**Product brief: station disinfection and temperature-screening robot**

**Who and why**
- Railway operators want waiting halls disinfected, and passengers checked for fever, without staff standing among the crowd.
- The product is a wheeled indoor robot that patrols a mapped round, reads temperatures and sprays disinfectant as it goes.

**Market**
- 50 robots a year, at a middle price.
- We are a small robot maker with our own assembly shop. Our suppliers cover metal cutting, machining, casting, welding, plastics moulding and forming, printing, coating, electronics and catalogue parts.

**Size and mass**
- At most 720 mm wide, 1,250 mm long and 1,700 mm high, in any working position.
- At most 110 kg, filled.

**Duty**
- 8 hours on one charge.
- Patrol at 0.5 m/s; 0.9 m/s between rounds.
- Ramps of 1 in 12; 8 mm steps at patrol speed.
- 7.6 litres of disinfectant, enough to spray for half of an 8-hour patrol at about 1 ml per square metre.

**Screening**
- Reads people 3 to 5 m away, in any direction around the robot.
- Looks from 40 degrees below level to 75 degrees above, for stairs and galleries.
- A passer-by who twists the screening unit by hand must not break it.

**Safety**
- Emergency stop to ISO 13850.
- If it touches a person with any side, it stops without pressing hard.

**Surroundings**
- Indoor, crowded, smooth floors. Its own disinfectant mist settles on everything.

**Must fit**
- Our charging dock: two level contacts on the centreline, 91 and 129 mm above the floor, with an infrared beacon at 110 mm. Charging is at up to 29.2 V.

**Service**
- Filters, computers, motor drivers and battery are changed on site with hand tools, with the screening unit left in place.

# The design

**What the hall asks of the machine**

I size the drive at the brief's limit of 110 kg, or 1,079 N. On a 1 in 12 ramp the slope takes 90 N and rolling about 22 N, so 112 N in all. On 200 mm wheels that is 5.6 N m each for two driven wheels. The screening cameras must look over seated people and luggage, so they sit about 1.4 m up. That makes a tall machine on a narrow base, and the heavy things must go low.

**Wheels: drive in the middle, castors at the corners**

With the driven axle at the tail, the nose would sweep a circle of about 1.7 m. With it near the middle, the robot turns inside 1.2 m, so the middle wins. Four 75 mm castors then steady the mast.

Six wheels on a rigid frame would fail at a ramp. The castors touch the floor 375 mm ahead of the axle and 310 mm behind it. At the foot of a 1 in 12 ramp the drive wheels would hang 375 × 310 / 685 / 12 = 14 mm clear. So each wheel is sprung, with 22 mm of droop and 15 mm of bump.

Each hub motor sits in a milled aluminium carrier that slides on two 12.7 mm hardened rods in ball bushes. Two springs of about 3.3 N/mm, squeezed by 27 mm, press it down with about 180 N. With the wheel's own weight that is about 230 N on the floor. At a friction of 0.5 the pair grips with 230 N, against the 112 N needed. The hub motors give 8 N m rated and 570 degrees a second, which is 1 m/s, and they have spring-applied brakes.

**A welded frame with the battery on the floor**

The frame is laser-cut S235 plate with 25.4 mm square tube. The base plate, which takes the castors' blows, is 6.35 mm thick, the other plates 4.76 mm. At 50 a year, welding needs only a simple jig, and the steel's weight lies low. A gusset on each front post carries the front castors' blows into the post.

The patrol draws 215 W on average. A 25.6 V, 80 Ah lithium iron phosphate pack holds 2,048 Wh, and 85% of that lasts 8.1 hours. It hangs on a belly tray between the wheels.

**Skins for fifty a year**

Injection tools for a shell this size would never pay at 50 a year, and bent sheet cannot follow its doubly curved corners. The large skins are vacuum-formed ABS: 4 mm for the body, 3 mm for the hood and side panels. This asks for draft, so the flanks lean in by 4 degrees, and for openings routed afterwards.

Forming also scatters sizes by about 0.5%, or 4.4 mm over the body. The shell's M5 screws therefore float 4.75 mm every way in 14.5 mm holes before they are tightened.

Small covers, such as bezels, grille and pod shells, are printed in PA12 and painted. Flat or bent brackets are laser-cut aluminium.

**The mast and what it sees**

The lidar could sit on top of everything, but the head needs that place. It stands instead on a pedestal in an open bay in front of the mast. The bay's V-shaped back leaves it about 280 degrees of view; four fisheye cameras above look all round.

The mast is an aluminium tube of 76.2 mm outside and 50.8 mm inside. A 100 N push at the head, 714 mm above its foot, gives 71 N m / 34,900 mm³ = 2 MPa, so the bore for cables sets its size, not strength. Above it a ring plate and four pillars carry the head, and the covers bear none of its weight.

**Turning the head without a brake**

A belt drive would need a brake to hold the tilt when a stop cuts the power. A single-start worm with a lead angle of 4.1 degrees should hold by friction. Pan and tilt each have the same drive: a size 17 stepper, a steel worm and a 50-tooth bronze wheel. The motor gives 0.13 N m at speed; times 50, at an efficiency of 0.4, that is 2.6 N m. The head is estimated to need under 0.3 N m.

A self-locking worm would pass a passer-by's twist straight into its teeth, so each wheel rides on a friction hub set to slip at 5 N m. Absolute encoders read the shafts themselves, so a slip loses no position. The wheel's 0.05 mm of backlash is 0.11 degrees, or 10 mm at 5 m. Pan runs on two 6006 bearings and tilt on two 6004s. A slip ring makes the pan endless.

**Liquid kept outside the body**

A tank inside would keep the robot shorter, but a leak would reach the electronics. The sprayer hangs on the tail in its own case, with pump, hoses and nozzles, and the front of its tank reaches out over the deck. Outside the case, nozzles and hoses would stand 28 mm beyond its side safety edges and touch first. So they lie within, and only the nozzles' tips look out, no further than the sheet on which those edges are clipped. Four nozzles pass 23 ml/min each. Run 2 seconds in every 6, that is 31 ml/min, spread over 30 m² a minute in a band one metre wide. Four hours of spraying use 7.4 litres.

**Stopping when it touches someone**

Lidar and sonars slow the robot to 0.1 m/s near anything, and in a turn they hold every part of it to 0.05 m/s. Safety edges guard the nose, the tail, and the back and both sides of the sprayer. On the sprayer's back, a single edge down the middle would miss a leg beside it, so five lie across it, at most 46 mm apart, and its two sonars look out between the upper two. The edges and four stop buttons act on a safety relay, which cuts the wheels, head and pump. From 0.15 m/s the stopping distance is estimated at 13 mm for 87.5 kg, too close to the 14 mm that the bumpers give. From 0.1 m/s, at 110 kg, it is 13 × 0.1 / 0.15 × 110 / 87.5 = 11 mm. The charging strips sit about 16 mm behind the front edge, so a wall or a shin meets the edge first.

**Bought parts and wiring**

Motors, castors, bearings, computers, sensors, lamps, pump and safety edges are bought. The mast bundle climbs inside the tube. Each hub motor's lead has slack for the suspension, and the pod cameras' leads pass through the hollow tilt shaft. The fans blow inward through washable pads, so air leaves by the other openings.

**Building it and opening it**

The order is frame, castors, suspension, electronics, shell, mast and head. The sprayer is leak-tested on the bench and hung on two studs. Battery, hood and side panels come last.

The hood is slotted behind the mast, so with four screws out it draws forward and uncovers the computers. A side panel has two screws and two spring clips, and opens the way to fuses and drivers. Two screws free the louvre with its filters.

**Check against the brief**

- Width: met, 645 of 720 mm. Length: met, 1,112 of 1,250 mm over the safety edges.
- Height: met, under 1,700 mm. It is 1,500 mm with the head level, and about 1,520 mm as a pod's corner swings over the top.
- Mass: to be weighed. The drawn parts add up to about 95 kg. With some 2 kg of cables and hoses and 7.8 kg of liquid that makes 105 kg, and 5 kg more would still pass.
- Eight hours: to be tested; 8.1 on paper, with little to spare.
- Speeds: met, 1 m/s at the motors' rated speed against 0.9.
- Ramp: met for travel down, with 14 mm needed against 22. Up, 14 of 15 mm is too tight: worn castors use up the rest, and castors swung apart need 435 × 310 / 745 / 12 = 15.1 mm. Shorter buffers must give more bump. Torque is met, 5.6 of 8 N m. Grip is to be tested: with the wheels 14 mm down at the ramp's foot, it falls to about 140 N even on a dry floor.
- Steps of 8 mm: to be tested. At 0.5 m/s over 10 mm, and at 87.5 kg, I estimate 195 MPa in a base plate of 4.76 mm, under the steel's 235. If it grows with the weight, 110 kg make it 195 × 110 / 87.5 = 245 MPa, past yield. So the base plate is 6.35 mm thick, for 245 × (4.76 / 6.35)² = 138 MPa; what the wider-set castors asked for below add must still be worked out. At 1 m/s local peaks would pass yield, so steps are marked on the map and taken at 0.5 m/s at most.
- Disinfectant: volume met. Inside its 4 mm walls the tank holds about 7.8 litres up to the filler neck. With its rear wall 10 mm further forward it would lose 177 × 184 × 10 mm³ = 0.33 litre, and miss the 7.6. The 7.4 litres for four hours fit if no more than 0.4 litre stays behind, which is to be tested, as is the even spread.
- Screening at 3 to 5 m: to be tested. Direction is met: endless pan, and tilt from 47 degrees down to 92 up, against 40 and 75.
- Twisting by hand: not shown yet. The slip hubs hold the load on the gears' teeth to 5 / 0.025 = 200 N, but the wheels have no throat, so the worm bears on a small spot, and the pressure there must be worked out; the tilt's end stops are to be tested.
- Emergency stop: to be assessed to ISO 13850. The mast has a button on each of its four sides, so that nobody must reach round it. The front one sits under the camera, with 21 mm free below its head and 23 mm above; that it is seen and reached there must be tried.
- Touch: nose, tail and the sprayer's back to be tested, with 14 − 11 = 3 mm in hand at 110 kg. The sprayer's sides are to be tested too: in a turn they need 11 × 0.05 / 0.1 = 5.5 mm of the 10 mm by which their edges stand out. Missed along the flanks, which have no safety edge from 350 mm ahead of the axle to 316 mm behind it. They need edges that also pass the wheel arches. The arch covers stand 12 mm out, and an edge like the bumpers keeps only 20 − 14 = 6 mm once squeezed, so its depth and seat must be worked out with the wider body asked for below.
- Dock: heights met, strips at 91 and 129 mm and a receiver at 110 mm. Voltage met, 8 cells × 3.65 = 29.2 V. Reach is open: the dock's contacts must stand out more than the 16 mm by which the strips lie back, or the front edge stops the robot short. The buyer has to say how far they do.
- Own mist: to be tested. The guide rods are bare steel, and a film on the windows can falsify temperatures. Once the buyer names the disinfectant, the rods need a finish that bears it, and the windows a cleaning interval.
- Service: access is provided for every named unit, with the head in place; to be tried with hand tools. Missed for the 15 kg battery, which comes out downward and needs a service stand that is still to be designed. The stand must lift the robot by 272 − 100 − 97 = 75 mm plus the height of the battery's cradle, steady it, and bear the battery before its screws come out.
- Middle price: not costed; the parts must be priced before release.

The weakest point is sideways stability. Beside the axle, the line between the castors runs 180 mm from the middle. So I estimate that a push of (1,030 − 2 × 230) × 180 / 1,436 = 71 N at the head lifts two castors, or 62 N with the tank empty. In a crowd it could fall on someone, so the castors must move out to about 215 mm from the middle, with low ballast, best as more battery, up to 110 kg. That gives (1,079 − 2 × 230) × 215 / 1,436 = 93 N, or about 80 N with the tank empty, in a body that stays under 720 mm over its safety edges; whether it is enough must be tried.

**Open points**

The model that follows doesn't have the wider-set castors with their body and ballast, the flank edges, the shorter buffers or the battery stand yet.

- Stability, touch along the flanks and the battery stand hold up its release. So do the bump travel, the worm wheels' teeth, the dock's reach, the rods' finish and the price.

design.py (build123d, millimetres) builds the pieces and their assembly, and ends with product, the parts list, where each made piece names the folder of its shop programs. Its other words: bodies: what moves as one, the first standing still; joins: how the copies of a body hold; joints: a tree, each at 0 in the pose drawn; stops: copies that meet at the end of a range; couples: gears, screws, belts and cables; rolls: how it runs on the floor; springs: their two ends; cables: drawn only; order: each copy with the way it comes from, and how far; show: about six seconds of the product at work; along: threaded on before the wire is fixed; yearly: how many are made in a year; spec: the ratings, loads, sizes and flows of such a product; drives: what moves each axis; tools: tool points with their payload. Part 1 of 6:

FILE: design.py
"""Station patrol robot that screens temperatures and sprays disinfectant. The drive axle lies over y = 0, the nose points to -y."""
import math
from bisect import bisect
from contextlib import contextmanager
from functools import cache, partial

from build123d import *


def tan(angle):
    return math.tan(math.radians(angle))


def cos(angle):
    return math.cos(math.radians(angle))


def sin(angle):
    return math.sin(math.radians(angle))


def four(a, b, x=0, y=0):
    """The corners of a rectangle, a and b to each side of its middle."""
    return [(x + i * a, y + j * b) for i in (1, -1) for j in (-1, 1)]


def ring(diameter, count, start=0, x=0, y=0):
    """Points spaced evenly on a circle."""
    return [(x + diameter / 2 * cos(start + 360 * k / count), y + diameter / 2 * sin(start + 360 * k / count)) for k in range(count)]


def both(points):
    """Each point and its mirror image across x = 0."""
    return [(side * x, y) for side in SIDES for x, y in points]


SIDES = (1, -1)  # the robot's left, its right
UP = (Align.CENTER, Align.CENTER, Align.MIN)
DOWN = (Align.CENTER, Align.CENTER, Align.MAX)
PITCH = {3: 0.5, 4: 0.7, 5: 0.8, 6: 1, 8: 1.25}  # ISO metric coarse
CLEAR = {3: 3.4, 4: 4.5, 5: 5.5, 6: 6.6, 8: 9}  # ISO 273 medium
CLINCH = {3: (4.2, 6.3, 1.5), 6: (8.7, 11, 4)}  # self-clinching nuts: shank, body, height
WELD_NUT, WELD_NUT_PILOT = (14, 5.6), (10.5, 0.9)  # DIN 929 M8: across flats and height; the hole and length of its pilot
SUNK = 2.24  # head of an ISO 10642 screw, in diameters
BOND, WASHER_T = 0.05, 1.6  # adhesive film; washer M6
DOWEL, STOP_PIN, PIN_GRIP = (4, 12), (6, 14), 0.02  # ISO 2338 pins; their seats are reamed so much under or over
FOAM_W, FOAM, FOAM_GAP = 14, 6, 4  # foam tape: width, thickness free and squeezed

# ---- Body shell
SHELL_WALL = 4
HEM_Z, SILL_Z, DECK_Z = 100, 138, 714  # lower edge behind and before the wheels; top
FLANK_X, FLANK_TAPER, FLANK_LEAN = 280, 3, 4  # half width at the axle and sill; degrees inward to the rear and upward
NOSE_LEAN, TAIL_LEAN, HOOD_SLOPE = 16, 25, 25
CREASE, RUMP, SHOULDER_Z, BROW = (-496, 246), (418, 241), 626, (-440, 440)  # y, z
SHOULDER_Y = RUMP[0] - tan(TAIL_LEAN) * (SHOULDER_Z - RUMP[1])
# Side views as y, z, blend radius. The hollow under the crease and the foot of the tail have draft in place of an undercut
NOSE = ((-534, 60, 0), (-529, 172, 18), (-501, 202, 28), (*CREASE, 25), (CREASE[0] + tan(NOSE_LEAN) * 500, CREASE[1] + 500, 0))
TAIL = ((456, 60, 0), (450, 198, 22), (RUMP[0] + tan(TAIL_LEAN) * 18, RUMP[1] - 18, 40), (SHOULDER_Y, SHOULDER_Z, 40), (SHOULDER_Y - 3, 672, 40), (202, 750, 0))
NOSE_BOW, NOSE_R, TAIL_R, SHOULDER_R, DECK_BLEND = 3000, 68, 80, 14, 60
WATERLINES = (*range(70, 145, 15), 145, 153, *range(160, 215, 5), 215, 222, 230, 238, 246, 255, *range(265, 731, 15))
HATCH = [(190, -388), (225, -250), (200, 158)]  # half of the opening under the hood; it uncovers computers, converters, deck and springs
ARCH = [(-116, 90, 0), (-72, 206, 36), (70, 206, 36), (120, 90, 0)]  # y, z, radius
SILL_NOTCH, NOTCH_R = (156, 288, 122), 10  # from y, to y, top
SONAR_NOSE, SONAR_FLANK, SONAR_D, SONAR_GAP = (196, 275), [(-372, 276), (-178, 270)], 16, 23
FLOOR_EYE_Z, FLOOR_EYE_D, FLOOR_EYE_DIP = 228, 20, 30  # its beam dips so far below level
HEADLAMP_TURN, HEADLAMP_Z, HEADLAMP_D, HEADLAMP_LENS = 24, 351, 36, (50, 40)
SPEAKER_X, SPEAKER_Z, SOUND_D = 62, 353, 44
FRONT_BUMPER, REAR_BUMPER, BUMPER_H, BUMPER_T = (156, -350), (180, 316), 24, 20  # height of the middle, y of the ends
BUMPER_RAIL, BUMPER_LEAN, BUMPER_GAP = (18, 6), 3.3, 0.15  # the rail in each safety edge: height, thickness; its back leans with the shell
BUMPER_SCREW_X, BUMPER_SCREW_END = ((70, 205), (60, 160)), 26  # on nose and tail; on the flanks so far from the ends
SILL_SCREW = (152, 132)  # y, z
ANTENNA, ANTENNA_AT, EDGE_LEAD_HOLE = (120, 30, 5), (-90, 520), 10  # inside each flank, 110 from the nearest steel: y, z; a safety edge's plug passes its hole

# ---- Hood and what it carries
HOOD_WALL, HOOD_MARGIN, HOOD_FRONT, HOOD_BACK, HOOD_R = 3, 15, -428, 198, 56
COWL_Z, COWL_X, COWL_FRONT, COWL_BACK = 720, 163, -286, 184  # its flat top
COWL_LEAN, COWL_FACE, COWL_R, COWL_EDGE, COWL_FOOT = 8, 24, 60, 12, 5
HOOD_SCREWS, DECK_SCREWS = (232, -300), (180, 180)
BEACONS = {"Blue": (216, -150), "Red": (203, -6)}  # middle of each warning lamp
BEACON = (42, 146, 17)
BEACON_TOE, BEACON_STUD = 6, 8
HOOD_SLOT, MAST_SEAL = 200, 3  # the hood is open behind the mast, and draws off forward; the free thickness of the seal over it
DECK_COVER, DECK_COVER_LAP, DECK_RIBS = (46, 176), (8, 1.8), (4, 64)  # it closes that slot: front and back of its top; width and thickness of its laps; ribs and their pitch
VISOR_Y, VISOR_Z, VISOR_W, VISOR_H = -343, 648, 160, 46  # face of the depth camera's hood
DEPTH_CAMERA, DEPTH_SCREW_X = (84, 22, 12), 64

# ---- Nose trim, skirt, arches
GRILLE_Z, GRILLE_X, GRILLE_T, GRILLE_SLOTS = (327, 379), (156, 187), 5, 4
BEZEL_T = 4.5
BEZEL = [(-217, 323, 3), (-130, 321, 120), (-69, 347, 8), (-57, 384, 8), (-5, 415, 3), (3, 440, 2), (-110, 381, 150), (-184, 378, 3)]  # seen from 45 degrees: across, z, radius
SKIRT_Z, SKIRT_WALL, SKIRT_TUCK, SKIRT_END, SKIRT_R = 77, 3, 19, -124, 9
SKIRT_OPENING, SKIRT_SCREWS = (232, -476), [(60, -489), (250, -290), (246, -150)]
CHARGER_Y, CHARGER_X, CHARGER_Z = -532, (90, 102), (73, 137)  # the strips lie 15 behind the safety edge, which is spent after 14
CHARGER_WALL, CHARGER_NOTCH = 4, (66, 110)  # behind the strips; half width and floor of the skirt's notch for the terminals
STRIP, STRIP_Z, STRIP_SCREW_X = (128, 11, 3.04), (129, 91), 52
DOCK_EYE, DOCK_EYE_LEAD = (128, 23, 2.5), (6, 7)  # the dark red window between the strips; height of its lead over the middle, and the hole for it
STRIP_SLEEVE, STRIP_WASHER, TERMINAL_T = (6, 3.2), (9, 3.2, 0.8), 0.8
ARCH_COVER, ARCH_COVER_Z, ARCH_COVER_Y, ARCH_COVER_T = (134, 80, 118), 102, 3, 12  # half widths below and above, height

# ---- Side panels and tail panel
COVER_WALL, COVER_GAP, COVER_Z = 3, 0.15, (241, 610)
COVER_EDGE = [(122, 241), (-6, 478), (178, 610)]  # a side panel's front edge: y, z
TAIL_PANEL_X, PANEL_SEAM, PANEL_SCREWS, PANEL_HOLE = 111, 1, [(140, 350), (140, 490)], 8
SERVICE_OPENING, SERVICE_R = [(133, 268), (23, 471), (170, 576), (313, 268)], 25  # under each side panel: y, z
HOOK_W, HOOK_T, HOOK_R, HOOK_AT = 30, 0.46, 2, (0.3, 0.7)  # spring clips; shares of the opening's front edge
HOOK_FREE = 5  # degrees that a clip's tongue is bent further than it sits: it presses on any wall from 2.5 to 5.5
TAIL_LAMP, TAIL_LAMP_Z, TAIL_LAMP_TURN = (10, 150, 4), 538, 35
PANEL_VENT, PANEL_VENT_TURN, PANEL_VENT_HOLES = (76, 472), 10, (6, 9, 5)  # y, z; holes in a row, their pitch and diameter
CORNER_SONAR, CORNER_SONAR_Z, CORNER_SONAR_TURN = (34, 8), 285, 45
ISOLATOR, CHARGE_SOCKET, KEY_SWITCH, SWITCH_HOLE = (138, 300), (-138, 300), (-138, 420), 22.5  # x, z on the tail
SONAR_SOCKET, LAMP_SOCKET, LEAD_OPENING = (12, 12), (7, 10), 40  # on their backs: diameter, depth; plug and lead draw out through the shell's opening
TAIL_OPENING, TAIL_SCREWS, COVER_SCREWS, TAIL_GLANDS = 50, [(82, 472), (82, 508)], [(70, 288)], both([(18, 520)])
HANGER_AT, HANGER, HANGER_HEAD, HANGER_LIFT = (82, 568), (12, 8, 3), (13, 3), 11  # the sprayer's studs: x, z; foot, neck and the neck's length; head; the keyholes' length
FAN_X, FAN_Z, AIR_INLET, AIR_HOLE, AIR_HOLES = 52, 345, 80, 25, [(0, 0), *ring(55, 6, 30)]  # in the tail panel; in the shell, 3436 mm2 for each fan
LOUVRE, LOUVRE_WALL, LOUVRE_SCREWS = (200, 104, 24), 3, [(0, FAN_Z - 18), (0, FAN_Z + 18)]  # over both inlets
SLATS, SLAT_PITCH, SLAT_GAP, SLAT_DIP, FILTER = 6, 16.5, 13, 30, (87, 98, 8)  # the slats fall outward by so many degrees and leave 3890 mm2 for each fan; its pad

# ---- Mast covers
MAST_Y = -54  # the pan axis
PRINT_WALL = 3
BAND, BAND_R, BAND_Y, BAND_Z, BAND_T, BAND_WINDOW = (290, 316), 90, -57, (913, 1018), 3, 80
BAY_FRONT, BAY_Z, BAY_MOUND, BAY_EAVE = -252, (744, 862), (760, 28), (886, 904)
BAY_GAP = 2  # the mast's covers hang clear of the hood
BAY_WALL = [(25, -106), (160, 28)]  # half of the V behind the lidar
LIDAR_Y, LIDAR_Z, LIDAR_D, LIDAR_H = -166, 762, 109, 81
CAP_Z, CAP_CHAMFER = (1037, 1053), 15
DRUM, DRUM_R, LID_SHOULDER = 190, 45, 1280
DRUM_TOP = LID_SHOULDER - FOAM_GAP  # inside the lid
LID, LID_Z, LID_CHAMFER, LID_OPENING = 202, 1243, 9, 152
FACE_CAMERA_Z, FACE_CAMERA_D, FACE_CAMERA_PCD = 1182, 112, 98
NAME_PLATE, NAME_PLATE_Z = (86, 32, 0.8), 1074
STOP_BUTTON_Z, STOP_BUTTON_FRONT, STOP_BUTTON_BACK, DRUM_SEAM = 1130, 1094, 30, 30  # height on back and sides, and on the front under the camera; those on the sides lie so far behind the middle; x of the weld

# ---- Head, outside
HEAD_BASE, HEAD_BASE_T, NECK_Z = 158, 12.7, 1307
HEAD_BASE_Z = NECK_Z - HEAD_BASE_T
NECK_D, NECK_H = (114, 105), 51.5
BLOCK, BLOCK_Z, TILT_Z = (124, 130), (1360, 1500), 1436
POD_X, POD_ROOT, POD_TIP, POD_R, POD_COLLAR = (63.5, 150), (128, 116), (104, 96), 6, 8  # sections as depth, height
LENS_X, WINDOW_D, WINDOW_T = 112, 56, 1.5

# ---- Sprayer, outside
CASE_W, CASE_EAVE = 200, 8
CASE_FRONT, CASE_BACK, CASE_Z, CASE_R = 348, 542, (448, 826), 58
SHELF_Z = 618
TANK_W, TANK_WALL, TANK_R = 192, 4, 12
INSERT_FLANGE = 3  # the tank stands on its four inserts
TANK_Z = SHELF_Z + INSERT_FLANGE
TANK = [(126, 728), (232, 728), (256, 672), (258, TANK_Z), (450, TANK_Z), (450, 806), (346, 806), (343, 841), (126, 841)]  # y, z
NOZZLES, NOZZLE_IN, NOZZLE_PORT = [(486, 560), (486, 484)], 18, 17  # the hoses meet them so far inside the case's sides
SIGHT_HOLE, SIGHT_D, SIGHT_RING = (425, 745), 96, (106, 86, 3)  # the liquid's level is seen here; its ring: outside, inside, height
CASE_EDGE_L, CASE_EDGE_ROWS, CASE_EDGE_SCREW, CASE_SONAR = 200, (520, 567, 614, 684, 754), 80, (60, 719)  # safety edges across the case's back, and the sonars between the upper two
RIM_T, RIM_OUT, RIM_GRIP, RIM_LEAD = 12, 10, 5, (66, 473)  # the white rim on each eave is a safety edge: its thickness, and how far it reaches out and in; x, y of its leads
RIM_LEAD_PITCH = 4  # a rim's lead in and lead out lie side by side
TANK_PAD, TANK_PAD_D = (85, 189), 18

# ---- Frame: all of it
BASE_Z, BASE_T, PLATE_T = 100, 6.35, 4.76  # the base plate is thicker than the others
FLOOR = BASE_Z + BASE_T
WHEEL_BAY = 194  # 4 inside the brake's housing
BASE = [(160, -502, 60), (250, -484, 30), (266, -410, 60), (257, -112, 4), (WHEEL_BAY, -112, 6), (WHEEL_BAY, -36, 4), (138, -36, 8),
        (138, 36, 8), (WHEEL_BAY, 36, 4), (WHEEL_BAY, 112, 6), (255, 112, 4), (244, 345, 30), (200, 430, 30)]  # its left half
BATTERY_WINDOW, AIR_OUTLET, AIR_OUTLET_AT, MAT = (204, 304), (90, 70), both([(170, -310)]), (108, 88, 10)
BASE_WINDOWS = [(0, 0, *BATTERY_WINDOW), (0, -310, 140, 84), (56, 275, 56, 110), (-56, 275, 56, 110),
                *[(*at, *AIR_OUTLET) for at in AIR_OUTLET_AT]]  # x, y, width, length; tray, computer, drivers and mats cover them
TUBE, TUBE_WALL, TUBE_R, POST_L, VENT_D = 25.4, 1.6, 3, 601.41, 7
POST_X, POST_Y = 120, (-150, 95)
RAIL_L = POST_Y[1] - POST_Y[0] - TUBE
GUSSET, GUSSET_SNIPE = (110, 100, 8), 20  # on the outer wall of each front post: length from the post's middle, height, toe; the cut corner clears the post's own weld
TOP_Z = FLOOR + POST_L
TOP_PLATE = (284, -186, 150)  # width, front, back
SPRING_PLATE, SPRING_PLATE_Z = (POST_X - 4, 162, 72), 260  # from x, to x, half length
SHELF_TOP = SPRING_PLATE_Z + PLATE_T
CASTORS, CASTOR_BOLTS = [(155, -405), (200, 280)], (25.75, 30.75)
TRAILING = -90
CASTOR_TURN = (26, 26, TRAILING, TRAILING)  # front left, front right, rear left, rear right
SHELL_BLOCK_Y, SILL_BLOCK_Y, BLOCK_REACH = -230, sum(SILL_NOTCH[:2]) / 2, (44, 32)  # each block's screw lies so far inside the shell
BLOCK_FOOT, BLOCK_FLOOR, BLOCK_POCKET = 14, 6, 21  # half width of its foot; the floor under its nut, and the nut's room
FLOAT_HOLE, FLOAT_WASHER = 14.5, (25, 5.3, 1.5)  # each screw floats 4.75 every way: the formed shell strays by 0.5%, which is 4.4 from the tail plate to the nose
NOSE_BLOCK_X, NOSE_BLOCK_TOP = 150, 164  # two blocks back the front safety edge
SKIRT_POST = BASE_Z - SKIRT_Z - SKIRT_WALL

# ---- Drive wheels and suspension
WHEEL_D, WHEEL_W, WHEEL_X, RIM_D = 200, 50, 235, 164
AXLE_Z, AXLE_D, AXLE_FLATS, AXLE_END = WHEEL_D / 2, 20, 17, 160
AXLE_COLLAR, AXLE_PLAY = 28, 0.2  # the collar seats on the carrier; the flats are a waist so much longer than the carrier is thick
BUMP, DROOP = 15, 21.65
ROD_X, ROD_Y, ROD_D = 180, 55, 12.7
ROD_L, ROD_THREAD, LUG_THREAD = 170, 14, 12
CARRIER_T, CARRIER_Y, CARRIER_Z, CARRIER_LUG, CARRIER_TOWER = 31.75, 70, (32, 110), 28, 14
CAP_T, CAP_SCREWS, CAP_GAP = 9.53, four(8, 19), 0.2
BUSH_D, BUSH_L, BUSH_PROUD, BUSH_SEAT = 22.225, 31.75, 8, 22.25  # half-inch ball bush; the upper one stands proud and centres the spring
STOP_RING, BUFFER_H = (28, AXLE_Z + CARRIER_Z[0] - DROOP - FLOOR), 20
YOKE_T, YOKE_TONGUE, YOKE_SCREWS, YOKE_CUP, YOKE_PLAY = 9.53, 36, [(148, 24), (148, -24)], (28.5, 4), 0.03  # half width of its tongue; the springs' cups
YOKE_ACCESS = 13  # the yokes' screws come out through the deck
SPRING_OD, SPRING_WIRE, SPRING_COILS, SPRING_FREE = 28, 2.5, 7, 86
SPRING_SEAT = AXLE_Z + CARRIER_Z[1]
SPRING_FITTED = SHELF_TOP + YOKE_CUP[1] - SPRING_SEAT
ELBOW = (8, 18)  # of each hub's lead: its axis lies so far inside the axle's end; its height

THICK_T, SHEET_T, THIN_T = 3.04, 2.28, 1.9
BEND_R = {THICK_T: 4, SHEET_T: 2.5, THIN_T: 4}
BATTERY, BATTERY_SOCKETS, BATTERY_SCREWS = (196, 296, 164), ("bus in", "bus out", "minus", "plus"), four(80, 125)
TRAY, TRAY_SCREWS = (248, 324), both([(114, y) for y in (-115, -45, 45, 130)])
EAR, EAR_T, PLUG, PLUG_PITCH, DROP_HOLE = 12, 3, (10, 9, 8), 12, 14
FUSE_SOCKETS = ("standby", "socket", "pump", "right converter", "board", "left converter", "dock", "dock return",
                "to isolator", "from isolator", "drives", "right return", "left return", "minus", "plus")
FRONT_DROP, SKIRT_EYE = (236, -462), 20  # a drop sensor 87 ahead of each front castor's tread and 81 outside it; its hole in the skirt
BASE_UNITS = {  # size, sockets, and x, y and turn of each copy
    "Navigation computer": ((180, 120, 62), ("supply", "left speaker", "bus", "network", "camera", "right speaker", "inertial"), [(0, -310, 180)]),
    "Wheel driver": ((130, 97, 34), ("motor", "plus", "minus", "bus in", "bus out", "release"), [(56, 275, 90), (-56, 275, -90)]),
    "Contactor": ((46, 42, 58), ("in", "coil", "link", "out", "second out", "precharge"), [(180, 136, 0), (178, 182, 0), (180, -215, 0)]),  # two in series for the drives, one for charging
    "Fuse box": ((96, 34, 30), FUSE_SOCKETS, [(-178, 180, 0)]),
    "Pump relay": ((36, 28, 28), ("in", "coil", "out"), [(-185, 136, 0)]),
    "Safety relay": ((76, 50, 45), ("key", "stops", "board", "feedback", "front edge", "rear edge", "case edges"), [(-170, 360, 0)]),
    "Standby battery": ((76, 50, 72), ("charge", "out"), [(170, 360, 0)]),  # two rows of four upright 18650 cells, with their boards beside them
    "Drop sensor": ((24, 22, 18), ("in", "out"), [(160, 411, 0), (-160, 411, 0), *[(side * FRONT_DROP[0], FRONT_DROP[1], side * 45) for side in SIDES]]),
    "Inertial sensor": ((36, 36, 18), ("data",), [(-180, -215, 0)]),
    "Converter": ((76, 50, 32), ("in", "first", "second", "third"), [(56, -205, 0), (-56, -205, 180)]),  # one for each computer
}
DECK, DECK_Y, DECK_LIP, DECK_FLOOR = (320, 214), sum(POST_Y) / 2, 20, SHELF_TOP + BUFFER_H + THICK_T  # it ends inside the springs
MOUNT = (150, 54)
DECK_UNITS = {
    "Video computer": ((112, 130, 52), ("supply", "right", "front", "back", "left", "network"), [(-70, 5, 0)]),
    "Ethernet switch": ((104, 68, 28), ("navigation", "video", "router", "lidar", "face", "zoom", "thermal", "supply"), [(64, 30, 0)]),
    "Router": ((56, 44, 26), ("supply", "right antenna", "left antenna", "network"), [(-70, -98, 0)]),
}
SAFETY_BOARD, SAFETY_AT, AXIS_BOARD, BOARD_T, BOARD_LIFT, BOARD_EDGE = (138, 92), (73, -78), (84, 38), 1.6, 8, 4
SPEAKER_Y, SPEAKER_PLATE, SPEAKER_FOOT = -441, (190, 386), (60, -422)  # its face; width, top; its screws
TAIL_PLATE_W, TAIL_PLATE_Y, TAIL_PLATE_FOOT, TAIL_PLATE_TAB = 216, 400, (80, 417), (80, 136)

# ---- Mast, inside: all
MAST_BASE_T, MAST_BASE_D, MAST_PCD, MAST_HOLE = 9.53, 186, 160, 44
MAST_Z = TOP_Z + PLATE_T
SPINE_Z = MAST_Z + MAST_BASE_T
SPINE_D, SPINE_BORE = 76.2, 50.8
SPINE_PCD = (SPINE_D + SPINE_BORE) / 2
PEDESTAL_D, PEDESTAL_BORE, LIDAR_PINS, LIDAR_LEAD = 68, 6.8, 26, 48
MAST_PIN, MAST_PINS = (6, 14), both([(70, MAST_Y)])  # ISO 2338
PLUG_BUSHING = (20, 16, 14)  # hole, bore, length: an RJ45 plug, 14.2 over its corners, passes
RING_Z, RING_T = 910, 6.35
RING_TOP = RING_Z + RING_T
PILLAR_D, PILLAR_AT, PILLAR_THREAD = 15.875, (67, 63), 16
PILLAR_L = HEAD_BASE_Z - RING_TOP
EYE_DEPTH, EYE_SCREW, EYE_FOOT, EYE_BRACKET_W = 31, 14, (28, 18), 44

MODULE, TEETH, WORM_D, PRESSURE_ANGLE, BACKLASH = 1, 50, 14, 20, 0.05  # all the backlash comes off the wheel: 0.11 degrees of play
HELIX = math.degrees(math.asin(MODULE / WORM_D))
WHEEL_PCD = MODULE * TEETH / cos(HELIX)
LEAD = math.pi * WHEEL_PCD / TEETH
CENTRES = (WHEEL_PCD + WORM_D) / 2
GEAR_Z, GEAR_W = 24, 10  # mid-plane over the mounting face; face width
CLUTCH_D, CLUTCH_SEAT, CLUTCH_PLAY, CLUTCH_THREAD = 45, 35, 0.03, 34  # the wheel rides on a friction slip hub of size 0
CLUTCH_FLANGE, CLUTCH_LINING, CLUTCH_SPRING, CLUTCH_NUT = 9, 2.5, 4, 5  # thicknesses
CLUTCH_FACE = GEAR_Z + GEAR_W / 2 + CLUTCH_LINING
CLUTCH_END = GEAR_Z - GEAR_W / 2 - CLUTCH_LINING - CLUTCH_SPRING - CLUTCH_NUT
GEAR_SET = CLUTCH_FACE + CLUTCH_FLANGE / 2
BRACKET_X, BRACKET_INNER, BRACKET_HALF, BRACKET_WALL, BRACKET_FOOT = 32, 16, 21, 10, 4.5  # it reaches so far from the worm toward the wheel, and away from it
BRACKET_SCREWS, BRACKET_PINS = both([(14, CENTRES + 14.5)]), both([(5.5, CENTRES + 14.5)])
NEMA_SCREWS, MOTOR_GAP, MOTOR_BUSH = four(15.5, 15.5), 2.5, (7, 4.4, 13)  # NEMA 17; a rubber bush's hole, its sleeve's diameter and length
WORM_HALF, WORM_NECK, WORM_COLLAR, WORM_SET, WORM_BORE = 9, 11, (12, 14.5), 18.5, (5, 20)  # the collar's diameter and start
WORM_CLIP = (23, 1.1)  # groove for DIN 472
WORM_SHOULDER = BRACKET_X - BRACKET_WALL
SHAFT_D, SHAFT_BORE, SHAFT_FLAT, FLAT_L, SLIP = 20, 12.7, 9, 9, 0.02
SPINDLE_BORE = 14.5  # the tilt board's plug, 13.6 over its corners, passes
WORM_BEARING, PAN_BEARING, TILT_BEARING = (8, 22, 7), (30, 55, 13), (20, 42, 12)  # 608, 6006, 6004
SEAT_GRIP = 0.01  # an M7 seat in aluminium is so much under the bearing
PAN_PILOT, PAN_SPACER, PAN_SHOULDER, NECK_PCD, SEAL_SEAT = 2, 14, 48, 90, (35, 52, 8)
OUTER_SPACER, INNER_SPACER = (PAN_BEARING[1] - 0.2, 49), (37.5, PAN_BEARING[0] + 0.3)
PAN_LOW = NECK_Z - PAN_PILOT
PAN_HIGH = PAN_LOW + 2 * PAN_BEARING[2] + PAN_SPACER
SPINDLE_FLANGE, SPINDLE_PCD, SPINDLE_PILOT, CLIP_GROOVE = (56, 6.5), 44, (24, 4), (28.6, 1.6)  # DIN 471
UNDER_DROP, UNDER_POSTS, PAN_BOARD_Y = 60, [(-44, -28), (-22, 47), (30, 44)], 46
ENCODER_LIFT, ENCODER_SCREWS, SLIP_RING_PCD, TILT_READER_TURN = 0.8, [(43, 14), (43, -14)], 35, 45
FLOOR_T, CHEEK_T, CHEEK_SCREW_Y, CHEEK_PIN_Y, COVER_SCREW_Z = 6.35, 15.88, 45, 32, (-50, 44)
DOWEL_SLOT = (5, DOWEL[0] + 2 * PIN_GRIP)  # a cheek's front dowel stands in a reamed hole of the floor, its rear one in a milled slot: length, width
TILT_RANGE, STOP_R, STOP_SLOT, STOP_PIN_DEEP = (-47, 92), 40, (6.35, 4), 8.5  # a pin in each cheek runs in a slot of its pod's plate: width, depth
CHEEK_X, CHEEK_Y = BLOCK[0] / 2 - CHEEK_T, BLOCK[1] / 2 - THIN_T
TILT_BOARD_Y, SHAFT_WINDOW = -43, (11, 10.5)  # x, diameter
SHIM, POD_PLATE_T, POD_BOSS = (26, 2), 6.35, (36, 12)
POD_PLATE_X = BLOCK[0] / 2 + SHIM[1]
POD_SEAL, POD_LEDGE = (4, 3, 2), 2  # foam between plate and ledge: width, thickness free and squeezed
SHAFT_HALF = POD_PLATE_X + POD_PLATE_T + POD_BOSS[1]
LENS_Z, CAMERA, CAMERA_SCREW_Y, CAMERA_SHELF, SHELF_SCREW_Z = 2, (44, 70, 56), 14, (44, 130), -42  # the shelf's width and end
CAMERA_PLUG = (4.5, 7, 4.3)  # JST GH, four ways: 8.2 over its corners, so it passes spindle, window and shaft

# ---- Sprayer, inside: all
BAR, BAR_HOLE_X, SHELF_END, CASE_SEAM = 12.7, 64, 462, 446
CASE_INNER = CASE_W - 2 * THICK_T
PUMP, PUMP_SOCKETS, PUMP_Y, BUSHING = (140, 68, 66), ("left", "supply", "inlet", "level", "right"), 385, (12, 8, 14)
FILLER_Y, FILLER_D, FILLER_WINDOW, OUTLET_D = 394, 40, (104, 64), 24
OUTLET_BOSS, TANK_INSERT, TANK_SCREWS = (32, 42, 8), (14, 24, 14), both([(60, 290), (60, 414)])  # spin-weld fittings: plug, flange, and the flange's or the whole height
GASKET, GASKET_GAP, DRAIN = (32, 2), 1.6, (84, 476, 6)  # diameter, free thickness; squeezed; x, y, diameter, behind the body


# ======== Helpers ========

def spot(at, way, across=None):
    """A place whose z axis points along way."""
    return Plane(origin=at, x_dir=across, z_dir=way).location


def bore(diameter, depth):
    """A hole down from each current location."""
    Cylinder(diameter / 2, depth, align=DOWN, mode=Mode.SUBTRACT)


def tapped(size, depth):
    """A blind thread, drilled three pitches deeper."""
    bore(size, depth)
    bore(size - PITCH[size], depth + 3 * PITCH[size])


def reamed(diameter, depth):
    """A blind seat for a pin, drilled a little deeper."""
    bore(diameter, depth)
    bore(round(diameter - 0.2, 1), depth + 0.6)


def countersunk(size, depth):
    """A clearance hole with the seat of an ISO 10642 head."""
    bore(CLEAR[size], depth)
    Cone(CLEAR[size] / 2, SUNK * size / 2, (SUNK * size - CLEAR[size]) / 2, align=DOWN, mode=Mode.SUBTRACT)


def rounded(points, radius=0):
    """A face through (u, v) or (u, v, radius) corners."""
    corners = [(*p, radius)[:3] for p in points]
    turn = sum(a[0] * b[1] - b[0] * a[1] for a, b in zip(corners, corners[1:] + corners[:1]))
    with BuildSketch(mode=Mode.PRIVATE) as shape:
        Polygon(*[c[:2] for c in (corners if turn > 0 else corners[::-1])], align=None)
        for u, v, r in corners:
            if r:
                fillet(shape.vertices().sort_by_distance((u, v, 0))[0], r)
    return shape.sketch


def mirrored(half):
    """A whole outline from its left half."""
    return [*half, *[(-p[0], *p[1:]) for p in reversed(half)]]


def slab(width, front, back, radius):
    """A rounded rectangle, centred in x, from front to back."""
    return rounded([(width / 2, front), (width / 2, back), (-width / 2, back), (-width / 2, front)], radius)


def turned(profile):
    """A solid of revolution about z from (radius, z) corners."""
    with BuildPart(mode=Mode.PRIVATE) as part:
        revolve(Plane.XZ * rounded(profile), Axis.Z)
    return part.part


def sheet_section(path, thickness, radii):
    """The section of a bent sheet whose middle runs along path, with these inner radii."""
    points = [Vector(p) for p in path]
    ways = [(b - a).normalized() for a, b in zip(points, points[1:])]
    lefts = [Vector(-w.Y, w.X) for w in ways]
    sides = []
    for side in SIDES:
        row = [(points[0] + lefts[0] * side * thickness / 2, 0)]
        for k, r in enumerate(radii):
            mitre = (lefts[k] + lefts[k + 1]) / (1 + lefts[k].dot(lefts[k + 1]))
            inside = ways[k].cross(ways[k + 1]).Z * side > 0
            row.append((points[k + 1] + mitre * side * thickness / 2, r if inside else r + thickness))
        sides.append([*row, (points[-1] + lefts[-1] * side * thickness / 2, 0)])
    return rounded([(p.X, p.Y, r) for p, r in sides[0] + sides[1][::-1]])


def bent(path, thickness, radii, width):
    """A strip along x, bent to a path in y and z."""
    with BuildPart(mode=Mode.PRIVATE) as strip:
        extrude(Plane.YZ * sheet_section(path, thickness, radii), width / 2, both=True)
    return strip.part


# ======== The body's skin ========

@cache
def side_view(rows, inset):
    """A side view as (z, y) samples, moved inward by inset."""
    with BuildLine(mode=Mode.PRIVATE) as line:
        FilletPolyline(*[row[:2] for row in rows], radius=[row[2] for row in rows[1:-1]])
    inward, samples = math.copysign(inset, -rows[0][0]) if inset > 0 else math.copysign(inset, rows[0][0]), []
    for edge in line.edges():
        for k in range(21):
            point, way = edge @ (k / 20), edge % (k / 20)
            way *= math.copysign(1, way.Y)
            samples.append((round(point.Y - inward * way.X, 6), point.X + inward * way.Y))
    return sorted(dict(samples).items())


def reach(rows, z, inset=0):
    """The y of a side view at height z."""
    samples = side_view(rows, inset)
    k = bisect(samples, (z, 0))
    (z0, y0), (z1, y1) = samples[k - 1], samples[k]
    return y0 + (y1 - y0) * (z - z0) / (z1 - z0)


def flank_x(y, z, inset=0):
    return FLANK_X - tan(FLANK_TAPER) * y - tan(FLANK_LEAN) * (z - SILL_Z) - inset * math.hypot(1, tan(FLANK_TAPER), tan(FLANK_LEAN))


def nose_y(z, inset=0):
    """The straight part of the nose."""
    return CREASE[0] + tan(NOSE_LEAN) * (z - CREASE[1]) + inset / cos(NOSE_LEAN)


def tail_y(z, inset=0):
    """The straight part of the tail."""
    return RUMP[0] - tan(TAIL_LEAN) * (z - RUMP[1]) - inset / cos(TAIL_LEAN)


def top_z(y, inset=0):
    return BROW[1] + tan(HOOD_SLOPE) * (y - BROW[0]) - inset / cos(HOOD_SLOPE)


def corner_centres(z, inset, front, back):
    """Centres of the nose's bow and of the left front and rear corners, at height z."""
    out, along = Vector(cos(FLANK_TAPER), sin(FLANK_TAPER)), Vector(-sin(FLANK_TAPER), cos(FLANK_TAPER))
    hub = Vector(0, front + NOSE_BOW - inset, z)
    gap = (Vector(flank_x(0, z, inset), 0, z) - hub).dot(out) - (NOSE_R - inset)
    rear_y = back - (TAIL_R - inset)
    rear = Vector(flank_x(rear_y, z, inset) - (TAIL_R - inset) / cos(FLANK_TAPER), rear_y, z)
    return hub, hub + out * gap - along * math.sqrt((NOSE_BOW - NOSE_R) ** 2 - gap**2), rear


def waterline(z, inset, front, back):
    """The body's outline at height z: bowed nose, round corners, straight flanks and tail."""
    hub, fore, aft = corner_centres(z, inset, front, back)
    out, ahead, astern = Vector(cos(FLANK_TAPER), sin(FLANK_TAPER)), (fore - hub).normalized(), Vector(0, 1)
    a = [fore + way * (NOSE_R - inset) for way in (ahead, (ahead + out).normalized(), out)]
    b = [aft + way * (TAIL_R - inset) for way in (out, (out + astern).normalized(), astern)]
    c, d = ([Vector(-p.X, p.Y, z) for p in reversed(points)] for points in (b, a))
    arc, line = Edge.make_three_point_arc, Edge.make_line
    return Wire([arc(d[2], (0, front, z), a[0]), arc(*a), line(a[2], b[0]), arc(*b), line(b[2], c[0]), arc(*c), line(c[2], d[0]), arc(*d)])


def over_top(inset):
    """All that lies above the slope and the deck, seen from the side."""
    knee = BROW[0] + (DECK_Z - inset - top_z(BROW[0], inset)) / tan(HOOD_SLOPE)
    return Plane.YZ * rounded([(-600, top_z(-600, inset)), (knee, DECK_Z - inset, DECK_BLEND - inset), (500, DECK_Z - inset), (500, 800), (-600, 800)])


@cache
def body_form(inset):
    """The body as one solid; with the wall as inset, it is the forming tool's shape."""
    with BuildPart(mode=Mode.PRIVATE) as form:
        add(Solid.make_loft([waterline(z, inset, reach(NOSE, z, inset), reach(TAIL, z, inset)) for z in WATERLINES]))
        extrude(over_top(inset), 400, both=True, mode=Mode.SUBTRACT)
        top = [f for f in form.faces() if f.geom_type != GeomType.BSPLINE and f.center().Z > BROW[1] and f.normal_at().Z > 0.8]
        edges = [e for f in top for e in f.edges()]
        fillet([e for e in edges if sum(e.is_same(other) for other in edges) == 1], SHOULDER_R - inset)
    return form.part


def waist(inset, low, high):
    """The body between crease and shoulder, where all its sides run straight."""
    return Solid.make_loft([waterline(z, inset, nose_y(z, inset), tail_y(z, inset)) for z in (low, high)], ruled=True)


def flank_normal(side):
    return Vector(side, tan(FLANK_TAPER), tan(FLANK_LEAN)).normalized()


def level(at, normal):
    """A place on a wall, its z outward and its x level."""
    return spot(at, normal, Vector(0, 0, 1).cross(Vector(normal)))


def on_flank(side, y, z, inset=0):
    return level((side * flank_x(y, z, inset), y, z), flank_normal(side))


def on_nose(x, z):
    depth = math.sqrt(NOSE_BOW**2 - x**2)
    return level((x, reach(NOSE, z) + NOSE_BOW - depth, z), (x / depth, -1, reach(NOSE, z + 0.5) - reach(NOSE, z - 0.5)))


def on_corner(side, rear, turn, z, inset=0):
    """A place on a corner, turned so far from straight ahead or astern."""
    low, high = (corner_centres(h, inset, nose_y(h, inset), tail_y(h, inset))[1 + rear] for h in (z, z + 1))
    out = Vector(sin(turn), cos(turn) * (1 if rear else -1))
    at, rise = low + out * ((TAIL_R if rear else NOSE_R) - inset), high - low
    normal = (out - Vector(0, 0, out.dot(rise))).normalized()
    at, rise, normal = (Vector(side * v.X, v.Y, v.Z) for v in (at, rise, normal))
    return spot(at, normal, rise.cross(normal))


def on_tail(x, z, inset=0):
    """A place on the line that stands square on the shell's tail at x and z."""
    return level((x, tail_y(z), z), (0, cos(TAIL_LEAN), sin(TAIL_LEAN))) * Pos(Z=-inset)


def on_stern(x, z):
    """A place on the tail's upright foot."""
    return level((x, reach(TAIL, z), z), (0, 1, reach(TAIL, z - 0.5) - reach(TAIL, z + 0.5)))


def on_slope(x, y, inset=0):
    return spot((x, y, top_z(y, inset)), (0, -sin(HOOD_SLOPE), cos(HOOD_SLOPE)), (1, 0, 0))


def trim_plane(side, lying_on):
    """A flank is trimmed square to the flank on which the work lies."""
    return Plane(level((side * FLANK_X, 0, SILL_Z), -flank_normal(lying_on)))


def trim_shape(side, lying_on, points, radius, inset=0):
    """An outline given as y and z on a flank, in its trim plane."""
    local = [trim_plane(side, lying_on).to_local_coords(Vector(side * flank_x(p[0], p[1], inset), p[0], p[1])) for p in points]
    return rounded([(v.X, v.Y, *p[2:]) for v, p in zip(local, points)], radius)


# ======== Shells and trim ========

SONAR_PLACES = [*[on_nose(side * SONAR_NOSE[0], SONAR_NOSE[1]) for side in SIDES], *[on_flank(side, y, z) for side in SIDES for y, z in SONAR_FLANK]]
HEADLAMP_PLACES = [on_corner(side, False, HEADLAMP_TURN, HEADLAMP_Z) for side in SIDES]
HOOD_TOP = -HOOD_WALL - BOND  # the hood's outside, as an inset
HOOD_SCREW_PLACES = [*[on_slope(x, y, HOOD_TOP) for x, y in both([HOOD_SCREWS])], *[Pos(x, y, DECK_Z - HOOD_TOP) for x, y in both([DECK_SCREWS])]]
BEACON_PLACES = {name: [on_slope(side * x, y, HOOD_TOP) * Rot(Z=90 + side * (BEACON_TOE - 90)) for side in SIDES] for name, (x, y) in BEACONS.items()}
BEACON_STUD_AT = Pos(-10, 0)
COVER_FACE = -COVER_GAP - COVER_WALL  # the panels' outside, as an inset
NOTCH = [(SILL_NOTCH[0], 80, 0), (SILL_NOTCH[0], SILL_NOTCH[2], NOTCH_R), (*SILL_NOTCH[1:], NOTCH_R), (SILL_NOTCH[1], 80, 0)]
SILL_END = -80  # the high sill runs out inside the wheel arch
BUMPER_SCREWS = {name: [*[on_end(side * x, z) for side in SIDES for x in across], *[on_flank(side, end + math.copysign(BUMPER_SCREW_END, end), z) for side in SIDES]]
                 for name, on_end, (z, end), across in zip(("Front", "Rear"), (on_nose, on_stern), (FRONT_BUMPER, REAR_BUMPER), BUMPER_SCREW_X)}
SILL_SCREW_PLACES = [on_flank(side, *SILL_SCREW) for side in SIDES]
SHELL_HOLES = [  # place, diameter
    *[(place * Pos(side * SONAR_GAP / 2, 0), SONAR_D) for place in SONAR_PLACES for side in SIDES],
    *[(place, HEADLAMP_D) for place in HEADLAMP_PLACES],
    (on_nose(0, FLOOR_EYE_Z), FLOOR_EYE_D),
    *[(on_nose(side * SPEAKER_X, SPEAKER_Z), SOUND_D) for side in SIDES],
    (on_nose(0, FRONT_BUMPER[0]), EDGE_LEAD_HOLE),
    (on_stern(0, REAR_BUMPER[0]), EDGE_LEAD_HOLE),
    *[(place, CLEAR[4]) for place in BUMPER_SCREWS["Front"] + BUMPER_SCREWS["Rear"] + SILL_SCREW_PLACES],
    *[(place * Pos(Z=HOOD_TOP), CLEAR[4]) for place in HOOD_SCREW_PLACES],
    *[(on_tail(x, z), PANEL_HOLE) for x, z in both(TAIL_SCREWS + COVER_SCREWS) + LOUVRE_SCREWS],
    *[(on_tail(x, z), HANGER[0] + 2) for x, z in both([HANGER_AT])],
    *[(on_tail(side * FAN_X, FAN_Z) * Pos(*at), AIR_HOLE) for side in SIDES for at in AIR_HOLES],
    *[(on_tail(x, z), CLEAR[6]) for x, z in both(PANEL_SCREWS)],
    *[(on_tail(x, z), TAIL_OPENING) for x, z in (ISOLATOR, CHARGE_SOCKET, KEY_SWITCH)],
    *[(on_tail(x, z), PLUG_BUSHING[0] + 4) for x, z in TAIL_GLANDS],
    *[(on_corner(side, True, turn, z), LEAD_OPENING) for side in SIDES for turn, z in ((TAIL_LAMP_TURN, TAIL_LAMP_Z), (CORNER_SONAR_TURN, CORNER_SONAR_Z))],
]


def drill_through(holes, depth=12):
    add([Solid.make_cylinder(diameter / 2, 2 * depth, Plane(place).offset(-depth)) for place, diameter in holes], mode=Mode.SUBTRACT)


def hatch_outline():
    return rounded(mirrored(HATCH), 30)


def service_opening(side):
    return trim_shape(side, -side, SERVICE_OPENING, SERVICE_R)

def make_body_shell():
    outside, inside = (body_form(inset).faces().sort_by(Axis.Z) for inset in (0, SHELL_WALL))
    rim = Face(outside[0].outer_wire(), [inside[0].outer_wire()])
    with BuildPart() as shell:
        add(Solid(Shell([rim, *outside[1:], *inside[1:]])))
        hem = rounded([(-600, 0), (600, 0), (600, HEM_Z), (SILL_END, HEM_Z), (SILL_END, SILL_Z), (-600, SILL_Z)])
        extrude(Plane.YZ.offset(-400) * hem, 800, mode=Mode.SUBTRACT)
        extrude(Plane.XY.offset(BROW[1]) * hatch_outline(), 400, mode=Mode.SUBTRACT)
        extrude([(Plane.YZ.offset(-400) * rounded(outline)).face() for outline in (ARCH, NOTCH)], 800, mode=Mode.SUBTRACT)
        for side in SIDES:
            extrude(trim_plane(side, -side) * service_opening(side), 100, both=True, mode=Mode.SUBTRACT)
        drill_through(SHELL_HOLES)
    return shell.part


def cowl_face_y(z, inset=0):
    return COWL_FRONT - tan(COWL_FACE) * (COWL_Z - z) + inset / cos(COWL_FACE)


@cache
def hood_form(inset):
    """Slope, deck and cowl as one solid; with the wall as inset, it is the forming tool's shape."""
    low, top = 400, COWL_Z - inset
    with BuildPart(mode=Mode.PRIVATE) as cowl:
        sections = [Plane.XY.offset(z) * slab(2 * (COWL_X + tan(COWL_LEAN) * (COWL_Z - z) - inset / cos(COWL_LEAN)), cowl_face_y(z, inset), COWL_BACK - inset, COWL_R - inset) for z in (low, top)]
        loft(sections, ruled=True)
        fillet(cowl.edges().group_by(Axis.Z)[-1], COWL_EDGE - inset)
    with BuildPart(mode=Mode.PRIVATE) as form:
        loft([Plane.XY.offset(low) * slab(640, -500, 270, 40), Plane.XY.offset(730) * slab(580, -470, 230, 40)], ruled=True)
        extrude(over_top(HOOD_TOP + inset), 400, both=True, mode=Mode.SUBTRACT)
        add(cowl.part)
        fillet(form.edges(Select.NEW), COWL_FOOT + inset)
    return form.part


def hood_outline():
    front, back = (flank_x(y, min(top_z(y), DECK_Z)) - HOOD_MARGIN for y in (HOOD_FRONT, HOOD_BACK))
    return rounded(mirrored([(front, HOOD_FRONT + 4, HOOD_R), (back - 5, HOOD_BACK, HOOD_R)]))


def mast_opening():
    return slab(HOOD_SLOT, LIDAR_Y - 48, HOOD_BACK + 60, 45)


VISOR_PLACE = level((0, cowl_face_y(VISOR_Z + 6), VISOR_Z + 6), (0, -cos(COWL_FACE), sin(COWL_FACE)))
HOOD_HOLES = [*[(place, CLEAR[4]) for place in HOOD_SCREW_PLACES], *[(place * BEACON_STUD_AT, BEACON_STUD + 0.4) for places in BEACON_PLACES.values() for place in places], (VISOR_PLACE, 14)]


def make_hood():
    with BuildPart() as hood:
        add(hood_form(0))
        add(hood_form(HOOD_WALL), mode=Mode.SUBTRACT)
        extrude(Plane.XY.offset(420) * hood_outline(), 400, mode=Mode.INTERSECT)
        extrude(Plane.XY.offset(DECK_Z - 5) * mast_opening(), 25, mode=Mode.SUBTRACT)
        drill_through(HOOD_HOLES, 6)
    return hood.part


def make_deck_cover():
    """It is bonded to the shell behind the hatch, and the hood slides in under its laps."""
    (front, back), (lap, thick), seat, under = DECK_COVER, DECK_COVER_LAP, DECK_Z + BOND, COWL_Z - HOOD_WALL
    hatch, tail = HATCH[-1][1], DECK_Z - HOOD_TOP
    section = [(front, under), (hatch - 3, under), (hatch, seat), (HOOD_BACK, seat), (HOOD_BACK, tail), (back + 4, tail), (back, COWL_Z), (front, COWL_Z)]
    with BuildPart() as cover:
        extrude(Plane.YZ * rounded(section), HOOD_SLOT / 2 - 0.5, both=True)
        with BuildSketch(Plane.XY.offset(COWL_Z)):
            add(slab(HOOD_SLOT + 2 * lap, front + 20, back, 4))
            add(band_outline(0, -1), mode=Mode.SUBTRACT)
        extrude(amount=thick)
        with BuildSketch(Plane.XY.offset(under)):  # stiffening ribs
            with Locations((0, (front + hatch) / 2)), GridLocations(DECK_RIBS[1], 0, DECK_RIBS[0], 1):
                Rectangle(HOOD_WALL, hatch - front)
            with Locations((0, front + HOOD_WALL / 2)):
                Rectangle((DECK_RIBS[0] - 1) * DECK_RIBS[1], HOOD_WALL)
        extrude(amount=seat - under)
    return cover.part


def cover_offcut(side):
    """What is trimmed off the front of a side panel."""
    (low_y, low_z), (knee_y, knee_z), (top_y, top_z_) = COVER_EDGE
    below = (low_y + 15 * (low_y - knee_y) / (knee_z - low_z), low_z - 15)
    above = (top_y + 25 * (top_y - knee_y) / (top_z_ - knee_z), top_z_ + 25)
    return trim_shape(side, side, [below, (knee_y, knee_z, 40), above, (-80, above[1]), (-80, below[1])], 0, COVER_FACE)


def panel_holes(side):
    (count, pitch, diameter), field = PANEL_VENT_HOLES, on_flank(side, *PANEL_VENT, COVER_FACE) * Rot(Z=side * PANEL_VENT_TURN)
    return [*[(on_tail(side * x, z, COVER_FACE), PANEL_HOLE) for x, z in PANEL_SCREWS],
            *[(on_tail(x, z, COVER_FACE), SWITCH_HOLE) for x, z in (ISOLATOR, CHARGE_SOCKET, KEY_SWITCH) if x * side > 0],
            *[(on_corner(side, True, turn, z, COVER_FACE), plug[0] + 0.5)
              for turn, z, plug in ((TAIL_LAMP_TURN, TAIL_LAMP_Z, LAMP_SOCKET), (CORNER_SONAR_TURN, CORNER_SONAR_Z, SONAR_SOCKET))],
            *[(field * hole, diameter) for hole in GridLocations(pitch, pitch, count, count).local_locations]]


def side_panel(side):
    with BuildPart(mode=Mode.PRIVATE) as panel:
        add(waist(COVER_FACE, *COVER_Z))
        add(waist(-COVER_GAP, COVER_Z[0] - 5, COVER_Z[1] + 5), mode=Mode.SUBTRACT)
        split(bisect_by=Plane.XZ.offset(40), keep=Keep.BOTTOM)
        split(bisect_by=Plane((side * (TAIL_PANEL_X + PANEL_SEAM), 0, 0), z_dir=(side, 0, 0)))
        extrude(trim_plane(side, side) * cover_offcut(side), 100, both=True, mode=Mode.SUBTRACT)
        drill_through(panel_holes(side), 6)
    return panel.part


def make_side_panel_left():
    return side_panel(1)


def make_side_panel_right():
    return side_panel(-1)


def hook_place(side, share):
    """On the inside of a side panel, at the opening's front edge; z points outward and y across the edge, into the opening."""
    low, high = (on_flank(side, y, z, -COVER_GAP).position for y, z in SERVICE_OPENING[:2])
    return spot(low + (high - low) * share, flank_normal(side), (high - low).cross(flank_normal(side)) * side) * Rot(Z=-90)


HOOK_FOOT = -BOND - HOOK_T / 2
HOOK_STRIP = [(42, HOOK_FOOT), (18, HOOK_FOOT), (15, -12), (-8, 0.2 - COVER_GAP - SHELL_WALL), (-17, -10)], HOOK_T, [HOOK_R] * 3, HOOK_W  # foot, step, tongue, lead-in


def make_panel_hook():
    """Its tongue springs in behind the shell as the panel is pushed forward."""
    with BuildPart() as hook:
        add(bent(*HOOK_STRIP))
    return hook.part


TAIL_PANEL_PLACE = on_tail(0, sum(COVER_Z) / 2, -COVER_GAP)


def make_tail_panel():
    def flat(points):
        return [(x, (z - sum(COVER_Z) / 2) / cos(TAIL_LEAN)) for x, z in points]

    half = flat([(0, COVER_Z[1])])[0][1]
    return plate(slab(2 * TAIL_PANEL_X, -half, half, 1), COVER_WALL, [
        (PANEL_HOLE, flat(both(TAIL_SCREWS + COVER_SCREWS) + LOUVRE_SCREWS)), (HANGER[0] + 2, flat(both([HANGER_AT]))), (PLUG_BUSHING[0], flat(TAIL_GLANDS)), (AIR_INLET, flat(both([(FAN_X, FAN_Z)])))])


LOUVRE_PLACE = on_tail(0, FAN_Z, COVER_FACE)
FILTER_X = LOUVRE[0] / 2 - LOUVRE_WALL - FILTER[0] / 2


def make_vent_louvre():
    """It lies on z = 0, with y up the tail. The slats overlap, so no spray falls on the pads, and the lowest gap drains."""
    width, half, depth = LOUVRE[0], LOUVRE[1] / 2, LOUVRE[2]
    fall = (depth - FILTER[2]) * tan(TAIL_LEAN + SLAT_DIP)
    gap = rounded([(-SLAT_GAP / 2, FILTER[2]), (SLAT_GAP / 2, FILTER[2]), (SLAT_GAP / 2 - fall, depth), (-SLAT_GAP / 2 - fall, depth)])
    with BuildPart() as louvre:
        extrude(Plane.YZ * rounded([(-half, 0), (half, 0), (half, FILTER[2], 3), (half - fall, depth, 3), (-half, depth, 2)]), width / 2, both=True)
        for side in SIDES:
            with Locations((side * FILTER_X, 0)):
                Box(*FILTER, align=UP, mode=Mode.SUBTRACT)
            with BuildSketch(Plane.YZ.offset(side * FILTER_X)):
                with GridLocations(SLAT_PITCH, 0, SLATS, 1):
                    add(gap)
            extrude(amount=FILTER[0] / 2, both=True, mode=Mode.SUBTRACT)
        with Locations(*[(x, (z - FAN_Z) / cos(TAIL_LEAN), depth) for x, z in LOUVRE_SCREWS]):
            bore(14, depth - LOUVRE_WALL)
            bore(CLEAR[6], depth)
    return louvre.part


@cache
def skirt_form(inset, top=SILL_Z + 20):
    """The skirt as one solid, wider at the top; with the wall as inset, it is the forming tool's shape."""
    front, slope = reach(NOSE, SILL_Z), SKIRT_TUCK / (SILL_Z - SKIRT_Z)
    with BuildPart(mode=Mode.PRIVATE) as form:
        tucks = [(z, 2 + slope * (SILL_Z - z) + inset * math.hypot(1, slope)) for z in (SKIRT_Z + inset, top)]
        add(Solid.make_loft([waterline(SILL_Z, tuck, front + tuck, SKIRT_END + 130 - tuck).moved(Pos(Z=z - SILL_Z)) for z, tuck in tucks], ruled=True))
        fillet(form.edges().group_by(Axis.Z)[0], SKIRT_R - inset)
    return form.part


def skirt_opening():
    return slab(2 * SKIRT_OPENING[0], SKIRT_OPENING[1], SKIRT_END + 100, 70)


SKIRT_HOLES = [(Pos(x, y, SKIRT_Z) * Rot(X=180), diameter) for points, diameter in ((SKIRT_SCREWS, CLEAR[5]), ([FRONT_DROP], SKIRT_EYE)) for x, y in both(points)]


def make_skirt():
    with BuildPart() as skirt:
        add(skirt_form(0))
        add(skirt_form(SKIRT_WALL, SILL_Z + 25), mode=Mode.SUBTRACT)
        split(bisect_by=Plane.XY.offset(SILL_Z - 0.6), keep=Keep.BOTTOM)
        split(bisect_by=Plane.XZ.offset(-SKIRT_END))
        extrude(Plane.XY.offset(SKIRT_Z) * skirt_opening(), 6, both=True, mode=Mode.SUBTRACT)
        with Locations((0, CHARGER_Y, CHARGER_NOTCH[1])):
            Box(2 * CHARGER_NOTCH[0], 60, SILL_Z, align=UP, mode=Mode.SUBTRACT)
        drill_through(SKIRT_HOLES, 6)
    return skirt.part


def make_charging_block():
    low, high = CHARGER_Z
    with BuildPart() as block:
        loft([Plane.XY.offset(z) * slab(2 * x, CHARGER_Y, -496, 10) for x, z in zip(CHARGER_X, CHARGER_Z)], ruled=True)
        extrude(Plane.XY.offset(low) * slab(2 * CHARGER_X[0] - 30, -512, -480, 6), SKIRT_Z - low)  # tongue under the skirt
        add(skirt_form(-0.3).moved(Pos(Z=0.3)), mode=Mode.SUBTRACT)
        with Locations((0, CHARGER_Y + 1 + CHARGER_WALL, low + 9)):  # room for the terminals
            Box(2 * STRIP_SCREW_X + 20, 40, high - low - 11, align=(Align.CENTER, Align.MIN, Align.MIN), mode=Mode.SUBTRACT)
        for z in STRIP_Z:
            with Locations(level((0, CHARGER_Y, z), (0, -1, 0))):
                Box(STRIP[0] + 0.6, STRIP[1] + 0.6, 1, align=DOWN, mode=Mode.SUBTRACT)
                with GridLocations(2 * STRIP_SCREW_X, 0, 2, 1):
                    bore(STRIP_SLEEVE[0] + 0.4, 6)
        with Locations(level((0, CHARGER_Y, sum(STRIP_Z) / 2), (0, -1, 0))):
            Box(DOCK_EYE[0] + 0.6, DOCK_EYE[1] + 0.6, 1, align=DOWN, mode=Mode.SUBTRACT)
            with Locations((0, DOCK_EYE_LEAD[0])):
                bore(DOCK_EYE_LEAD[1], 6)
        with Locations(*[(x, y, SKIRT_Z) for x, y in both(SKIRT_SCREWS[:1])]):
            bore(CLEAR[5], 10)
    return block.part


def make_charging_strip():
    with BuildPart() as strip:
        Box(*STRIP, align=UP)
        with Locations(*[(side * STRIP_SCREW_X, 0, STRIP[2]) for side in SIDES]):
            countersunk(3, STRIP[2])
    return strip.part


def make_arch_cover():
    low, high, tall = ARCH_COVER

    def outline(inset, below=0):
        lean = (low - high) / tall
        return rounded(mirrored([(low - inset * 1.1 + below * lean, -below, 0), (high - inset * 0.65, tall - inset, 50 - inset)]))

    with BuildPart() as cover:
        loft([outline(0), Plane.XY.offset(ARCH_COVER_T * 0.6) * outline(2), Plane.XY.offset(ARCH_COVER_T) * outline(9)], ruled=True)
        extrude(outline(13, 1), ARCH_COVER_T - 2.5, mode=Mode.SUBTRACT)
        with BuildSketch(Plane.XY.offset(ARCH_COVER_T)):  # sunk field inside the rim
            add(outline(24, 1))
        extrude(amount=-1, mode=Mode.SUBTRACT)
    return cover.part


def bow(inset):
    """The bowed nose at the grille's height: a piece of a cone."""
    low, high = GRILLE_Z[0] - 10, GRILLE_Z[1] + 10
    hub = nose_y(sum(GRILLE_Z) / 2) + NOSE_BOW
    return Solid.make_cone(hub - nose_y(low, inset), hub - nose_y(high, inset), high - low, Plane((0, hub, low)))


def make_grille():
    (low, high), (narrow, wide) = GRILLE_Z, GRILLE_X
    face, pitch = Plane.XZ.offset(400), (high - low - 4) / GRILLE_SLOTS
    with BuildPart(mode=Mode.PRIVATE) as slots:
        with BuildSketch(face):
            with Locations((0, (low + high) / 2)), GridLocations(0, pitch, 1, GRILLE_SLOTS):
                Rectangle(2 * wide, pitch - 4)
            add(rounded(mirrored([(narrow - 6, low), (wide - 6, high)])), mode=Mode.INTERSECT)
            add(rounded(mirrored([(44, low), (22, high)])), mode=Mode.SUBTRACT)  # plain shield in the middle
            for side in SIDES:  # a slanted web to each side of it
                add(rounded([(side * 56, low), (side * 62, low), (side * 40, high), (side * 34, high)]), mode=Mode.SUBTRACT)
        extrude(amount=120)
        add(bow(-1.5), mode=Mode.SUBTRACT)
    with BuildPart() as grille:
        extrude(face * rounded(mirrored([(narrow, low), (wide, high)]), 3), 120)
        add(bow(-GRILLE_T), mode=Mode.INTERSECT)
        add(bow(-BOND), mode=Mode.SUBTRACT)
        add(slots.part, mode=Mode.SUBTRACT)
        with BuildSketch(face):  # sound passes here
            with Locations(*[(side * (SPEAKER_X + 10), (low + high) / 2) for side in SIDES]), GridLocations(0, pitch, 1, GRILLE_SLOTS):
                Rectangle(20, pitch - 6)
        extrude(amount=120, mode=Mode.SUBTRACT)
    return grille.part


def lens_outline(margin=0):
    width, height = (size + 2 * margin for size in HEADLAMP_LENS)
    return slab(width, -height / 2, height / 2, 7 + margin)


@cache
def make_lamp_bezel_left():
    with BuildPart() as bezel:
        extrude(Plane((0, 0, 0), (1, 1, 0), (1, -1, 0)).offset(340) * rounded(BEZEL), 200)
        add(waist(-BEZEL_T, 300, 460), mode=Mode.INTERSECT)
        add(waist(-BOND, 290, 470), mode=Mode.SUBTRACT)
        extrude(HEADLAMP_PLACES[0] * lens_outline(0.3), 15, both=True, mode=Mode.SUBTRACT)
    return bezel.part
